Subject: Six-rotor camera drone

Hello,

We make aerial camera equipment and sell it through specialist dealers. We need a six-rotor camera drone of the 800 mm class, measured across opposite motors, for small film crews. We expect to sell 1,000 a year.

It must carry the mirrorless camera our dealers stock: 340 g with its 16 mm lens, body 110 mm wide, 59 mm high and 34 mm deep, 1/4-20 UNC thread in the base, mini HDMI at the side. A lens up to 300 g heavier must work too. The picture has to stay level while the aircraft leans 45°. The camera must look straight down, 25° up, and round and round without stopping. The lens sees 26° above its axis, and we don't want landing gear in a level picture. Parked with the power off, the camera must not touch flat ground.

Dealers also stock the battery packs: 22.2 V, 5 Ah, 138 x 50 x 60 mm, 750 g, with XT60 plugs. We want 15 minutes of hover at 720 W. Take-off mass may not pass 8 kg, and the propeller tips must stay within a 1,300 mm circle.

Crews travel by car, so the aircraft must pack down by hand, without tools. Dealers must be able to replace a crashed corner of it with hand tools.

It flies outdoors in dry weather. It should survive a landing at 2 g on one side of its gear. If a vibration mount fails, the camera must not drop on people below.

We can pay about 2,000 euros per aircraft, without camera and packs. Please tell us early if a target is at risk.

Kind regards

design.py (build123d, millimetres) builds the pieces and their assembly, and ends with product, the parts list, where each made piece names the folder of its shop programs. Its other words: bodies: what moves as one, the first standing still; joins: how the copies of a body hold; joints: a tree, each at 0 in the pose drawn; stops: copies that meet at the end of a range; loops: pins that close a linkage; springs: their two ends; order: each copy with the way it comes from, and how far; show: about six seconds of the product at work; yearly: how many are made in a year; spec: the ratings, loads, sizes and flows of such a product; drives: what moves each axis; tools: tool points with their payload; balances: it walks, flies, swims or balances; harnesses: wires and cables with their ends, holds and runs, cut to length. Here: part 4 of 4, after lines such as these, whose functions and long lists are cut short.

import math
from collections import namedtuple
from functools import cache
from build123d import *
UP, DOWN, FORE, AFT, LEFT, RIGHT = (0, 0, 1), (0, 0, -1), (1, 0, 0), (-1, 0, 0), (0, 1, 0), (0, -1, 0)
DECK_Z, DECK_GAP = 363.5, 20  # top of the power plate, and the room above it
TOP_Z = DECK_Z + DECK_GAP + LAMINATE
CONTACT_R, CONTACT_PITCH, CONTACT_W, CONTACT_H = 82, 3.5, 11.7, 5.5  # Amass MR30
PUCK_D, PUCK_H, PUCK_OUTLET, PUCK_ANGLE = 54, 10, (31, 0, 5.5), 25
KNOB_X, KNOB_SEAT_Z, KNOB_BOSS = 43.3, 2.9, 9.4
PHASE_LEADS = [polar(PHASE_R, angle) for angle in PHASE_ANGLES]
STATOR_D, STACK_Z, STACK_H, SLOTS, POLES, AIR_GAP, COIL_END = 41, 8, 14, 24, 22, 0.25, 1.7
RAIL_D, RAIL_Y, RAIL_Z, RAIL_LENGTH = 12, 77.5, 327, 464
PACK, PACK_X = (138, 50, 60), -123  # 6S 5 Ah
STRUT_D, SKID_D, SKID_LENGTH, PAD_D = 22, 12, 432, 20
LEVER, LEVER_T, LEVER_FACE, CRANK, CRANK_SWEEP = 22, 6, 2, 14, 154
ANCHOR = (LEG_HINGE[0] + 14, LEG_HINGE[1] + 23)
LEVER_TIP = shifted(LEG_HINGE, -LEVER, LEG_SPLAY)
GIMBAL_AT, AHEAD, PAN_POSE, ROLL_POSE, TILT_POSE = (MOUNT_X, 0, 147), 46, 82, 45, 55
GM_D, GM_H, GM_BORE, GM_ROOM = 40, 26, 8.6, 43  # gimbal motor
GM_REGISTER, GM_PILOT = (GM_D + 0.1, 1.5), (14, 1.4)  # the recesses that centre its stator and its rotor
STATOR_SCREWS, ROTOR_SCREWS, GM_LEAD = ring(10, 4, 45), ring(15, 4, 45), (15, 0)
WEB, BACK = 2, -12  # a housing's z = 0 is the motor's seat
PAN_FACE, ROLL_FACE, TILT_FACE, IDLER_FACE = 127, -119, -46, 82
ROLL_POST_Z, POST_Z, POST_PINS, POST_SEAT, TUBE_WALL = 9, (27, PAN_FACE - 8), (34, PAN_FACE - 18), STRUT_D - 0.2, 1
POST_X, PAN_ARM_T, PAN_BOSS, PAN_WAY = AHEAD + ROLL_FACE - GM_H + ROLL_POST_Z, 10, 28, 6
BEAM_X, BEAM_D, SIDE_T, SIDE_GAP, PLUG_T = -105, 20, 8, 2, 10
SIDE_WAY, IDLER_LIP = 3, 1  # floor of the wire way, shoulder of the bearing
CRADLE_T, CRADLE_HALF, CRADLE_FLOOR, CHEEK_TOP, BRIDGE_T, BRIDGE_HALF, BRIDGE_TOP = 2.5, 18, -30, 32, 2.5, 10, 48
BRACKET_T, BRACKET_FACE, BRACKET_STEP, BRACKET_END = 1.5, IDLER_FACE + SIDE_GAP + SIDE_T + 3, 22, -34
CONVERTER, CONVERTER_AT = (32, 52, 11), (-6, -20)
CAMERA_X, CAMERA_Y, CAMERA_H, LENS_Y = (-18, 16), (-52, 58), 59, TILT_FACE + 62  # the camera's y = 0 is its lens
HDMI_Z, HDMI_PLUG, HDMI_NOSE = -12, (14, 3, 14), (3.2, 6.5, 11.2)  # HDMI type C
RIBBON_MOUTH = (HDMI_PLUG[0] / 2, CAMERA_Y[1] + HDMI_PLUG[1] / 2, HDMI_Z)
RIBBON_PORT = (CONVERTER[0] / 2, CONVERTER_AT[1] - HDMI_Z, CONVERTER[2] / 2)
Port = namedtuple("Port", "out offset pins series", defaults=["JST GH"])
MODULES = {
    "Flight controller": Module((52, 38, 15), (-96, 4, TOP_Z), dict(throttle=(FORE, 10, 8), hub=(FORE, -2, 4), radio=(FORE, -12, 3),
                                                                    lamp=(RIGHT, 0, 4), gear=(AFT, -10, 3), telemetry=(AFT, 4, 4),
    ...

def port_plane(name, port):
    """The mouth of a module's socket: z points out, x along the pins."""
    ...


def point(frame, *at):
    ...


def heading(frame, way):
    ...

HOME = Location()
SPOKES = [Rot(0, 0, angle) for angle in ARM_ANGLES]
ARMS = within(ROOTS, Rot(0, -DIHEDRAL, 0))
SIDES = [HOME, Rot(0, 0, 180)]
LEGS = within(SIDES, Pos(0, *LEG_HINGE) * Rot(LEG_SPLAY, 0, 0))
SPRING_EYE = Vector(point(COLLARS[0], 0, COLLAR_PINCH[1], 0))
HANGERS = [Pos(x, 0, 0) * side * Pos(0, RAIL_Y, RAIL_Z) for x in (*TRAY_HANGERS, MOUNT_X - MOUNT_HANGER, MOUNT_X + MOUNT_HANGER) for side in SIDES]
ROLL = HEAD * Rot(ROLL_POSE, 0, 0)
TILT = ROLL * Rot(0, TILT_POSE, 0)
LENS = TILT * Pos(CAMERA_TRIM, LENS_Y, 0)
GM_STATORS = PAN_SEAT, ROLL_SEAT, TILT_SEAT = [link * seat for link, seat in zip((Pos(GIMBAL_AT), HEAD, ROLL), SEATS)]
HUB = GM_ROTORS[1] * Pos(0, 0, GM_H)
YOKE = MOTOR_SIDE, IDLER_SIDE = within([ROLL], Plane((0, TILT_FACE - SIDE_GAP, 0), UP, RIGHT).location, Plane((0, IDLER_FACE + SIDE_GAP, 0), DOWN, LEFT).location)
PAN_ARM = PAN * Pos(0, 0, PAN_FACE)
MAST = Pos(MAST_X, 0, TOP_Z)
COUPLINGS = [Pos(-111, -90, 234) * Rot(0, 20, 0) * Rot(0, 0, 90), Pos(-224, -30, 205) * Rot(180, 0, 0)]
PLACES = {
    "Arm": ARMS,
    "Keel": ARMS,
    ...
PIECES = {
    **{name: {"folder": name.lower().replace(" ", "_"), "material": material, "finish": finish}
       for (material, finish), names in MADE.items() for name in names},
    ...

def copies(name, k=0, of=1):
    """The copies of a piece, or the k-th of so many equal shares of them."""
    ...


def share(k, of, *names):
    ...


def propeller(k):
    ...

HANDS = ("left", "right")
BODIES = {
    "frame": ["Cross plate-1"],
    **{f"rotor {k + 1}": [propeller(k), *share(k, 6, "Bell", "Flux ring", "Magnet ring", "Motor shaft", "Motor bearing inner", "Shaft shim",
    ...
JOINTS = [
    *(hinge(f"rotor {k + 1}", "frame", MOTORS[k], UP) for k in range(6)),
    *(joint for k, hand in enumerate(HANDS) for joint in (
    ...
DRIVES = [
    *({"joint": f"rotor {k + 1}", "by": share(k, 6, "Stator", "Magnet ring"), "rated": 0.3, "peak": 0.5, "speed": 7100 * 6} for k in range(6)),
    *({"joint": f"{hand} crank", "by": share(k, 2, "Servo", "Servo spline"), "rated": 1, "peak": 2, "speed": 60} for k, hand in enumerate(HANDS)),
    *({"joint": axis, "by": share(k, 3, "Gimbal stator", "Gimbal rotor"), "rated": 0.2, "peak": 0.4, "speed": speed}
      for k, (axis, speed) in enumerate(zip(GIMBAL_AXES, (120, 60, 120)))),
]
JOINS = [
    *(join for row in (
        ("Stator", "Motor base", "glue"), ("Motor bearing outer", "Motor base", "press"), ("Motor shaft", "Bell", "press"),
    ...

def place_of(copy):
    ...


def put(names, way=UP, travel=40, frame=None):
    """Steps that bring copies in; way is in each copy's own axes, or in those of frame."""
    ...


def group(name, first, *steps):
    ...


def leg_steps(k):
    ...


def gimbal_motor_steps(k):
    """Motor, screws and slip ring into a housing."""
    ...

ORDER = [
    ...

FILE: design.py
    # Each slip ring's leads are drawn through the next link as it is brought up. The idler screw is tightened last, with the cradle running free
    *group("gimbal", "Pan housing-1", gimbal_motor_steps(0), put("Gimbal plate-1", DOWN), put(copies("Flange screw")),
           put("Gimbal controller-1"), put("Video transmitter-1"), [{"put": copies("Cable tie"), "in_place": "tied"}],
           put(copies("Gimbal ball")), put("@pan link", DOWN, frame=HOME), put(copies("Rotor screw", 0, 3)), put("Roll cover-1"), put(copies("Roll cover screw")),
           put("@yoke", frame=HUB), put("Hub cap-1"), put(copies("Hub screw")), put("@tilt drive", DOWN, frame=TILT_SEAT),
           put(copies("Housing screw"), travel=15), put("Tilt cover-1"), put(copies("Tilt cover screw")),
           [{"put": ["Cradle-1"], "path": [heading(ROLL, way) for way in ((0, GM_PILOT[1], 0), (80, 0, 0))]}],
           put(copies("Rotor screw", 2, 3)), put("@idler arm", frame=IDLER_SIDE), put(copies("Side arm screw", 1, 2)),
           put("Camera gyro-1"), put("Cradle bridge-1", FORE),
           put(copies("Bridge screw"), travel=12), put("Converter bracket-1", LEFT, 15), put(copies("Bracket screw"), travel=15), put("Idler screw-1"),
           put("Video converter-1", travel=8), put("@camera", FORE, 70, LENS), put("Camera screw-1", travel=15)),
    *(step for k in range(2) for step in group(f"gimbal bar {k + 1}", f"Gimbal bar-{k + 1}", put(copies("Drop pin", k, 2)), put(copies("Drop screw", k, 4)))),
    *leg_steps(0),
    *leg_steps(1),
    *group("gear", "@left servo",
           put(share(0, 1, "Frame clamp", "Outrigger", "Anchor bar", "Hinge pin"), AFT, frame=HOME), put(["@left leg", "@right leg"], AFT, 60, HOME),
           put("Leg link-1", DOWN, 70, HOME), put("Lever screw-1"), put(["@left block", "@right block"], AFT, frame=HOME),
           put("Leg link-2"), put("Lever screw-2"), put(share(0, 2, "Frame screw", "Pivot screw")),
           put("@right servo", AFT, frame=HOME), put(share(1, 2, "Frame screw", "Pivot screw")),
           [{"put": [spring], "path": [heading(place_of(spring), way) for way in ((0, 0, 5), (0, 40, 0))]} for spring in copies("Leg spring")],
           put(copies("Collar screw")), put("Status lamp-1"), put("Gear controller-1", AFT), put(copies("Rail"), travel=280),
           *(put(names, way, 180, HOME) for names, way in (
               (copies("Hanger", 1, 4), AFT), (copies("Hanger", 2, 4), FORE), (["Damper clamp-2", "Damper clamp-3"], AFT),
               (["Damper clamp-1", "Damper clamp-4"], FORE), (copies("Hanger", 0, 4), AFT), (copies("Hanger", 3, 4), FORE))),
           put(copies("Clamp screw")[:2], travel=110), put(copies("Clamp screw")[2:] + copies("Hanger screw")), put(copies("Rail cap")),
           put(["Battery tray-1", "@gimbal bar 1", "@gimbal bar 2"], DOWN, frame=HOME), put(copies("Shelf screw")), put(copies("Grip strip"), DOWN),
           put(copies("Lip pad"), travel=3), put("Telemetry radio-1"), put([f"@damper {k + 1}" for k in range(6)], frame=HOME)),
    {"put": ["@centre"]},
    *(step for k in range(6) for step in put(f"@arm {k + 1}", FORE, frame=SPOKES[k])),
    {"put": copies("Arm tie"), "in_place": "tied"},
    *put("@gear", DOWN, frame=HOME),
    *put([f"@knob {k + 1}" for k in range(6)], frame=HOME),
    *put("@gimbal", DOWN, 60, HOME),
    *put(copies("Drop washer"), travel=10),
    *put(copies("Drop screw", 1, 2), travel=15),
    *put("Battery-1", DOWN),
    *put("Battery-2", DOWN),
    {"put": copies("Battery strap"), "in_place": "wound"},
    *put([propeller(k) for k in range(6)]),
    *put(copies("Propeller cap")),
    *put(copies("Propeller screw")),
]


# Wiring
#
# VBAT   two 6S packs in parallel, 22.2 V, 32 A in hover, 95 A at the peak. Their XT60 plugs are the isolator; a stick command stops the motors.
#        Main leads -> power plate -> MR30 contacts -> arm leads -> speed controllers (5.4 A each, 16 A peak) -> phase leads -> motors.
#        This path has no fuse or cut-off, which would drop the aircraft: low voltage gives a warning, then a descent.
#        All six motors are wired alike. Each controller is given its sense through its programming pads before the pod is closed:
#        arms 1, 3 and 5 turn clockwise from above, arms 2, 4 and 6 anticlockwise.
# V_PMU  1.5 A fuse -> power unit, whose two outputs are each limited to the 1 A of their contacts:
#        +5V     -> flight controller with its receiver, and inertial unit, by a lead each. It never leaves the centre frame.
#        +5V_AUX -> the flight controller's accessory sockets -> GPS, telemetry radio, lamp. A short there leaves the aircraft flying.
#        Gear and gimbal get signals and ground only.
# V_GEAR 3 A fuse -> gear controller -> +7V4, 3 A -> both servos, each with its own potentiometer.
# V_GIM  1.5 A fuse -> gimbal controller -> pan motor and encoder, video transmitter, and through three slip rings the roll and tilt
#        drivers (each with its motor and encoder), the camera's gyro and the video converter. The camera runs on its own cell.
#        Its HDMI ribbon ends on the cradle, at the converter; only composite video crosses the slip rings.

def port_end(name, port):
    mouth, socket = PLACES[name][0] * port_plane(name, port).location, Port(*MODULES[name].ports[port])
    return {"on": f"{name}-1", "by": f"{socket.series} {socket.pins}", "at": point(mouth, 0, 0, 0),
            "out": heading(mouth, UP), "row": heading(mouth, FORE), "keyed": "marked sleeve"}


def lead_end(copy, at, out, row, pitch=0.9, by="lead"):
    frame = place_of(copy)
    return {"on": copy, "by": by, "at": point(frame, *at), "out": heading(frame, out), "row": heading(frame, row), "pitch": pitch}


def board_end(copy, ref, out=UP):
    return {"board": copy, "ref": ref, "out": heading(place_of(copy), out)}


def hold(frame, at, along, **how):
    return {"at": point(frame, *at), "along": heading(frame, along), **how}


def rail_tie(x):
    return hold(HOME, (x, -RAIL_Y - RAIL_D / 2 - 1.5, RAIL_Z), FORE, tie="Rail-2")


def hanger_tie(n):
    return hold(HOME, point(HANGERS[n - 1], 0, 9.4, -14), (-1, 0, -0.8), tie=f"Hanger-{n}")


def edge_tape(x):
    return hold(HOME, (x, -96, DECK_Z + 1.4), RIGHT, by="tape", on="Power plate-1")


def wires(nets, start="a", end="b"):
    """Pin to pin; None leaves a pin empty."""
    return [[net[0], f"{start}.{pin}", f"{end}.{pin}", *net[1:]] for pin, net in enumerate(nets, 1) if net]


def lead(name, after, a, via, b, nets, cover=None, **holds):
    """A harness of one run."""
    run = {"via": ["a", *via, "b"], **({"cover": cover} if cover else {})}
    return {"name": name, "after": after, "ends": {"a": a, "b": b}, "holds": holds, "runs": [run], "wires": wires(nets)}


def sleeved(*via):
    return {"via": list(via), "cover": "sleeve"}


def supply(net, size, amps):
    return [(net, f"{size} red", amps), ("GND", f"{size} black", amps)]


def signals(*nets, size="AWG28 PTFE", colour="orange", amps=0.02):
    return [(net, f"{size} {colour}", amps) for net in nets]


THREADED = {"fitted_in_place": True}  # the plug goes on once the wires are through
FINE = "AWG30 PTFE"
LOGIC, AUX = supply("+5V", "AWG26 PTFE", 0.5), supply("+5V_AUX", "AWG26 PTFE", 0.3)
GROUND, CAN = [None, LOGIC[1]], signals("CANH", "CANL")
HEAD_BUS = supply("V_GIM", "AWG28 PTFE", 0.7) + signals("CANH", "CANL", size=FINE)
VIDEO = signals("VIDEO", "VIDEO_GND", size=FINE, colour="yellow")
WINDINGS = signals("U", "V", "W", size=FINE, colour="black", amps=0.6) + supply("+3V3", FINE, 0.02) + signals("ANGLE", size=FINE)
MAIN = supply("VBAT", "AWG12 silicone", 16)


def can_pins(power):
    """JST GH 4 by DroneCAN: 5 V, CAN high, CAN low, ground."""
    plus, ground = power
    return [plus, *CAN, ground]


def servo_pins(net):
    """The JR and Futaba servo plug: signal, plus in the middle, ground."""
    return signals(net, size="AWG22 silicone") + supply("+7V4", "AWG22 silicone", 1.5)


def arm_harnesses(k):
    """The arm's leads are soldered to the board first, and drawn down the wire way as it goes in; the plug follows.
    The phase leads are fed through the board, then soldered and trimmed from below."""
    n, arm = k + 1, ARMS[k]
    board, plug, (plus, minus) = f"Speed controller-{n}", f"Arm plug-{n}", supply("VBAT", "AWG16 silicone", 8)
    yield lead(f"Arm {n}", plug, lead_end(plug, (10, 0, 3), FORE, LEFT, CONTACT_PITCH, "solder"),
               [14, "root", 265, point(arm, 20, 4, 5), point(arm, KNOB_X, 7.8, 5), point(arm, 70, 1, 4.5), point(arm, 245, 0, 5)],
               board_end(board, "J1", AFT), [plus, ("THROTTLE", "AWG26 silicone white", 0.02), minus],
               root=hold(arm, (0.5, 3, 4.2), FORE, by="glue", on=f"Arm-{n}"))
    for i, (phase, (x, y)) in enumerate(zip("ABC", PHASE_LEADS)):
        yield lead(f"Motor {n} phase {phase}", board, lead_end(f"Stator-{n}", (x, y, STACK_Z - COIL_END), DOWN, FORE), [13.8],
                   board_end(board, f"J{i + 2}"), [(f"PHASE_{phase}", "AWG18 silicone black", 8)], "shrink")


def coupling_end(n, out, mate):
    frame = COUPLINGS[n - 1]
    return {"by": "XT60", "mates": f"{mate} {n}.b", "at": point(frame, 0, 0, 0), "out": heading(frame, out), "row": heading(frame, FORE)}


def ring_end(k, turning=False):
    # On the standing side the wires are spliced to the ring's short leads
    if turning:
        return lead_end(f"Slip ring rotor-{k + 1}", (0, 0, GM_H - 2), UP, LEFT, 0.7)
    return lead_end(f"Slip ring-{k + 1}", (0, 0, -WEB), DOWN, FORE, 0.7, "solder")


def driver_end(k, side):
    return lead_end(f"Driver board-{k}", (6.8 * side, 0, 1.6), UP, FORE, by="solder")


def coax(name, a, via, b, **holds):
    return {"name": name, "after": "Aerial-1", "ends": {"a": a, "b": b}, "holds": holds, "runs": [["a", *via, "b"]],
            "cables": [{"kind": "coax", "d": 1.1, "from": "a", "to": "b"}]}


HARNESSES = [
    *(harness for k in range(6) for harness in arm_harnesses(k)),
    lead("Main lead 1", "Battery strap-1", board_end("Power plate-1", "J7"), [116, (-50, -88, 377), (-64, -104, 362), "hanger", 80, (-97, -90, 280)],
         coupling_end(1, UP, "Pack lead"), MAIN, hanger=hanger_tie(4)),
    lead("Main lead 2", "Battery strap-1", board_end("Power plate-1", "J8"),
         [116, (-50, 88, 377), (-64, 104, 362), "hanger", 280, (-110, 82, 280), (-150, 50, 215), (-200, -5, 168), (-222, -28, 172)],
         coupling_end(2, UP, "Pack lead"), MAIN, hanger=hanger_tie(3)),
    lead("Pack lead 1", "Battery strap-1", lead_end("Battery-1", (-PACK[0] / 2, -14, -12), AFT, LEFT, 6),
         [225, (-208, -46, 272), (-204, -66, 215), (-172, -84, 184), (-130, -90, 192)], coupling_end(1, DOWN, "Main lead"), MAIN),
    lead("Pack lead 2", "Battery strap-1", lead_end("Battery-2", (-PACK[0] / 2, -14, -12), AFT, LEFT, 6),
         [105, (-214, 0, 278), (-223, -26, 240)], coupling_end(2, DOWN, "Main lead"), MAIN),
    lead("Power unit supply", "Power unit-1", board_end("Power plate-1", "J10"), [44, (57, 70, 376), (61, 58, 371)],
         port_end("Power unit", "supply"), supply("V_PMU", "AWG22 silicone", 0.4)),
    lead("Power bus", "Power unit-1", port_end("Power unit", "bus"), [40, (2, 42, 370), (3, 30, 371)], port_end("Inertial unit", "power"), can_pins(LOGIC), "twisted"),
    lead("Controller supply", "Flight controller-1", port_end("Power unit", "controller"), [125, (-14, 62, 373), (-34, 64, 383), (-52, 56, 393), (-78, 42, 394)],
         port_end("Flight controller", "power"), LOGIC + AUX, "sleeve"),
    lead("Inertial bus", "Bus hub-1", port_end("Inertial unit", "hub"), [70, (14, -34, 371), (22, -52, 377), (24, -46, 389)],
         port_end("Bus hub", "imu"), can_pins(GROUND), "twisted"),
    lead("Controller bus", "Bus hub-1", port_end("Flight controller", "hub"), [85, (-40, -11, 392), (-12, -19, 391)], port_end("Bus hub", "main"),
         can_pins(AUX), "grey sleeve"),
    lead("GPS lead", "Bus hub-1", port_end("Bus hub", "gps"), [80, (21, 1, 393), (6, 2, 410), "mast", 100, (0, 2, 473), (27, 16, 495), (30, 18, 507)],
         lead_end("GPS puck-1", PUCK_OUTLET, FORE, LEFT), can_pins(AUX), "sleeve", mast=hold(MAST, (3.8, 0, 63), UP, tie="Mast-1")),
    lead("Throttle", "Flight controller-1", port_end("Flight controller", "throttle"), [80, (-48, 22, 394), (-30, 46, 392)],
         {"board": "Power plate-1", "ref": "J9"}, signals("GND", "M3", "M4", "M5", "M6", "M1", "M2", "GND")),
    lead("Receiver lead", "Receiver-1", port_end("Flight controller", "radio"), [145, (-35, 7, 392), (-9, 16, 391), (40, 13, 391)],
         port_end("Receiver", "bus"), LOGIC + signals("SBUS")),
    coax("Aerial lead 1", lead_end("Receiver-1", (25, 2, 8), FORE, LEFT), [50, (132, 8, 398), (124, 4, 408)], lead_end("Aerial-1", (6, 0, 2), FORE, LEFT)),
    coax("Aerial lead 2", lead_end("Receiver-1", (-25, 10, 8), AFT, LEFT), [76, "deck", 80], lead_end("Aerial-2", (-6, 0, 2), AFT, LEFT),
         deck=hold(HOME, (0, 26, TOP_Z + 0.7), AFT, by="tape", on="Top plate-1")),
    lead("Telemetry lead", "@gimbal", port_end("Flight controller", "telemetry"), [115, (-142, 0, 378), (-152, 0, 328)],
         port_end("Telemetry radio", "bus"), AUX + signals("TX", "RX"), "sleeve"),
    lead("Lamp lead", "@gimbal", port_end("Flight controller", "lamp"),
         [60, (-88, -28, 394), "deck", 90, (-30, -52, 388), (-26, -76, 372), "edge", 85, (-36, -114, 358), (-52, -94, 334), "rail",
          135, (-27, -100, 305), (-27, -118, 268), "strut", 50],
         lead_end("Status lamp-1", (12, 0, 4), FORE, LEFT), can_pins(AUX), "sleeve",
         deck=hold(HOME, (-46, -26, TOP_Z + 1.5), FORE, by="tape", on="Top plate-1"), edge=edge_tape(-29), rail=rail_tie(-36),
         strut=hold(LEGS[1], (STRUT_D / 2 + 1.5, 0, -54), DOWN, tie="Strut-2")),
    lead("Gear supply", "@gimbal", board_end("Power plate-1", "J11", DOWN), [85, (-54, 12, 348), (-52, 46, 341)],
         port_end("Gear controller", "supply"), supply("V_GEAR", "AWG22 silicone", 1)),
    lead("Gear signal", "@gimbal", port_end("Flight controller", "gear"), [150, (-134, 16, 382), (-116, 26, 354), (-60, 58, 334)],
         port_end("Gear controller", "signal"), GROUND + signals("GEAR")),
    lead("Left servo lead", "Gear controller-1", lead_end("Servo-1", (45, -30, 0), RIGHT, FORE, 1.7),
         [170, (44, 0, 313), (30, 0, 327), (-28, 0, 327), (-54, 6, 330), (-60, 25, 331)], port_end("Gear controller", "left"),
         servo_pins("LEFT"), "sleeve"),
    lead("Right servo lead", "Gear controller-1", lead_end("Servo-2", (45, -30, 0), RIGHT, FORE, 1.7), [90, (-46, 6, 309), (-62, 30, 317), (-61, 41, 330)],
         port_end("Gear controller", "right"), servo_pins("RIGHT")),
    lead("Gimbal supply", "@gimbal", board_end("Power plate-1", "J12", DOWN), [115, (40, -70, 342), (62, -50, 318), (86, -45, 308)],
         port_end("Gimbal controller", "supply"), supply("V_GIM", "AWG22 silicone", 1)),
    lead("Gimbal bus", "@gimbal", port_end("Bus hub", "gimbal"),
         [105, (50, -28, 392), (36, -54, 389), (27, -76, 372), "edge", 80, (30, -114, 358), (30, -92, 334), "rail",
          85, (62, -88, 320), (64, -70, 310), (84, -62, 308)],
         port_end("Gimbal controller", "bus"), can_pins(GROUND), "grey sleeve", edge=edge_tape(29), rail=rail_tie(46)),
    lead("Video lead", "Video transmitter-1", port_end("Gimbal controller", "video"), [31, (174, -62, 302)], port_end("Video transmitter", "video"),
         supply("+12V", "AWG28 PTFE", 0.2) + signals("VIDEO")),
    lead("Head lead", "Gimbal controller-1", port_end("Gimbal controller", "head"),
         [90, (173, -44, 303), (162, -22, 316), (137, -4, 314)], ring_end(0), HEAD_BUS + VIDEO),
    lead("Pan motor lead", "Gimbal controller-1", lead_end("Gimbal stator-1", (*GM_LEAD, 0), DOWN, FORE, 0.7), [55, (148, -8, 310), (142, -26, 307)],
         {**port_end("Gimbal controller", "pan"), **THREADED}, WINDINGS),
    *(lead(f"{axis.title()} motor lead", f"Driver board-{k}", lead_end(f"Gimbal stator-{k + 1}", (*GM_LEAD, 0), DOWN, FORE, 0.7),
           [26, point(GM_STATORS[k], 12, -7, -9.5)], driver_end(k, 1), WINDINGS) for k, axis in ((1, "roll"), (2, "tilt"))),
    {"name": "Pan link", "after": "Hollow dowel-1",
     "ends": {"above": {**ring_end(0, turning=True), "after": "@pan link"}, "ring": ring_end(1), "driver": driver_end(1, -1)},
     "holds": {"fork": hold(ROLL_SEAT, (0, 18, -8), RIGHT)},
     "runs": [sleeved("above", 210, point(PAN_ARM, -10, 0, -4), point(PAN_ARM, POST_X + 8, 0, -2), point(PAN_ARM, POST_X, 0, -12),
                      point(ROLL_SEAT, 0, 50, ROLL_POST_Z), point(ROLL_SEAT, 0, POST_PINS[0], -2.5), "fork"),
              ["fork", 24, point(ROLL_SEAT, 0, 6, -9), "ring"], ["fork", 45, point(ROLL_SEAT, -12, 0, -9), "driver"]],
     "wires": wires(HEAD_BUS + VIDEO, "above", "ring") + wires(HEAD_BUS, "above", "driver")},
    {"name": "Roll link", "after": "@tilt drive",
     "ends": {"above": ring_end(1, turning=True), "ring": ring_end(2), "driver": driver_end(2, -1)},
     "holds": {"arm": hold(MOTOR_SIDE, (0, 75, SIDE_WAY + 1.4), RIGHT, by="glue", on="Motor side arm-1"), "fork": hold(TILT_SEAT, (0, 22, -7), RIGHT)},
     "runs": [sleeved("above", 95, point(HUB, 0, 0, 6), point(MOTOR_SIDE, 0, -BEAM_X, -26), point(MOTOR_SIDE, 0, -BEAM_X, 0), point(MOTOR_SIDE, 0, 96, 6),
                      "arm", 68, point(MOTOR_SIDE, 0, 52, 5.5), point(TILT_SEAT, 0, 36, 2), "fork"),
              ["fork", 29, point(TILT_SEAT, 0, 6, -10), "ring"], ["fork", 45, point(TILT_SEAT, -12, 0, -9), "driver"]],
     "wires": wires(HEAD_BUS + VIDEO, "above", "ring") + wires(HEAD_BUS, "above", "driver")},
    {"name": "Cradle", "after": "Video converter-1",
     "ends": {"above": ring_end(2, turning=True), "gyro": lead_end("Camera gyro-1", (6, -4.5, 0.8), RIGHT, FORE, by="solder"),
              "converter": lead_end("Video converter-1", (0, -CONVERTER[1] / 2, 2), RIGHT, FORE, by="solder")},
     "holds": {"fork": hold(TILT, (0, TILT_FACE + 1, 0), LEFT),
               **{name: hold(TILT, (0, LENS_Y + y, BRIDGE_TOP - BRIDGE_T / 2 - 1.1), LEFT, by="tape", on="Cradle bridge-1")
                  for name, y in (("right", -40), ("left", 35))}},
     "runs": [["above", 3, "fork"], ["fork", 20, point(TILT, 3, TILT_FACE + 6, -7), "gyro"],
              ["fork", 58, point(TILT, 0, TILT_FACE + 6, 10), point(TILT, 0, TILT_FACE + 7.5, 33), "right", 75.5, "left",
               75, point(TILT, -12, IDLER_FACE - 10, 42), point(TILT, -10, BRACKET_FACE, 30), "converter"]],
     "wires": wires(HEAD_BUS, "above", "gyro") + wires(HEAD_BUS + VIDEO, "above", "converter")},
    # The ribbon is long enough to plug in, and to unplug, with the camera drawn out of the cradle
    {"name": "HDMI ribbon", "after": "Video converter-1",
     "ends": {"a": lead_end("HDMI plug-1", RIBBON_MOUTH, FORE, UP, 0.5, "FFC 20"),
              "b": lead_end("Video converter-1", RIBBON_PORT, FORE, RIGHT, 0.5, "FFC 20")},
     "runs": [["a", 95, point(TILT, 30, IDLER_FACE - 7, HDMI_Z), point(TILT, 47, IDLER_FACE + 6, HDMI_Z), point(TILT, 30, BRACKET_FACE + 6, HDMI_Z), "b"]],
     "cables": [{"kind": "FFC 20-way 0.5 pitch", "from": "a", "to": "b"}]},
]


def spun(turns):
    """All six rotors, by turns each way."""
    return {f"rotor {k + 1}": 360 * turns * (1 if k % 2 else -1) for k in range(6)}


product = {
    "name": "Hexacopter camera drone",
    "yearly": 1000,
    "pieces": PIECES,
    "bodies": BODIES,
    "joins": JOINS,
    "joints": JOINTS,
    "loops": [{"between": [f"{hand} link", f"{hand} leg"], "at": point(side, 4, *LEVER_TIP), "axis": FORE} for hand, side in zip(HANDS, SIDES)],
    "stops": [{"joint": f"{hand} crank", "at": 0, "between": share(k, 2, "Leg link", "Link stop")} for k, hand in enumerate(HANDS)],
    "springs": [{"copy": f"Leg spring-{k + 1}", "from": ["frame", point(side, 0, *ANCHOR)], "to": [f"{HANDS[k]} leg", point(side, *SPRING_EYE)]}
                for k, side in enumerate(SIDES)],
    "drives": DRIVES,
    "tools": [{"on": "Camera-1", "at": point(TILT, 0, 0, 0), "payload_kg": 0.3}],  # a heavier camera or lens than the one drawn
    "balances": True,
    "harnesses": HARNESSES,
    "order": ORDER,
    "show": [
        {"move": {**spun(2), "pan": -PAN_POSE, "roll": -ROLL_POSE, "tilt": -TILT_POSE}, "seconds": 1.2},
        {"move": {**spun(9), "left crank": CRANK_SWEEP, "right crank": CRANK_SWEEP, "tilt": 0, "roll": -25 - ROLL_POSE}, "seconds": 2.5, "steady": True},
        {"move": {**spun(14), "pan": 180 - PAN_POSE, "tilt": 90 - TILT_POSE, "roll": -ROLL_POSE}, "seconds": 1.6, "steady": True},
        {"move": {**spun(20), "left crank": 0, "right crank": 0, "pan": -PAN_POSE, "tilt": -TILT_POSE}, "seconds": 2.5, "steady": True},
    ],
    # Mass, estimated: 2.6 kg empty, 0.6 for retracts and dampers, 1.5 for the packs, 1.6 for gimbal and camera
    # Power, time and speed are those of hovering
    "spec": {"grams": 6300, "volts": 22.2, "watts": 720, "run_hours": 0.25, "rpm": 4500, "use": "outdoor"},
}
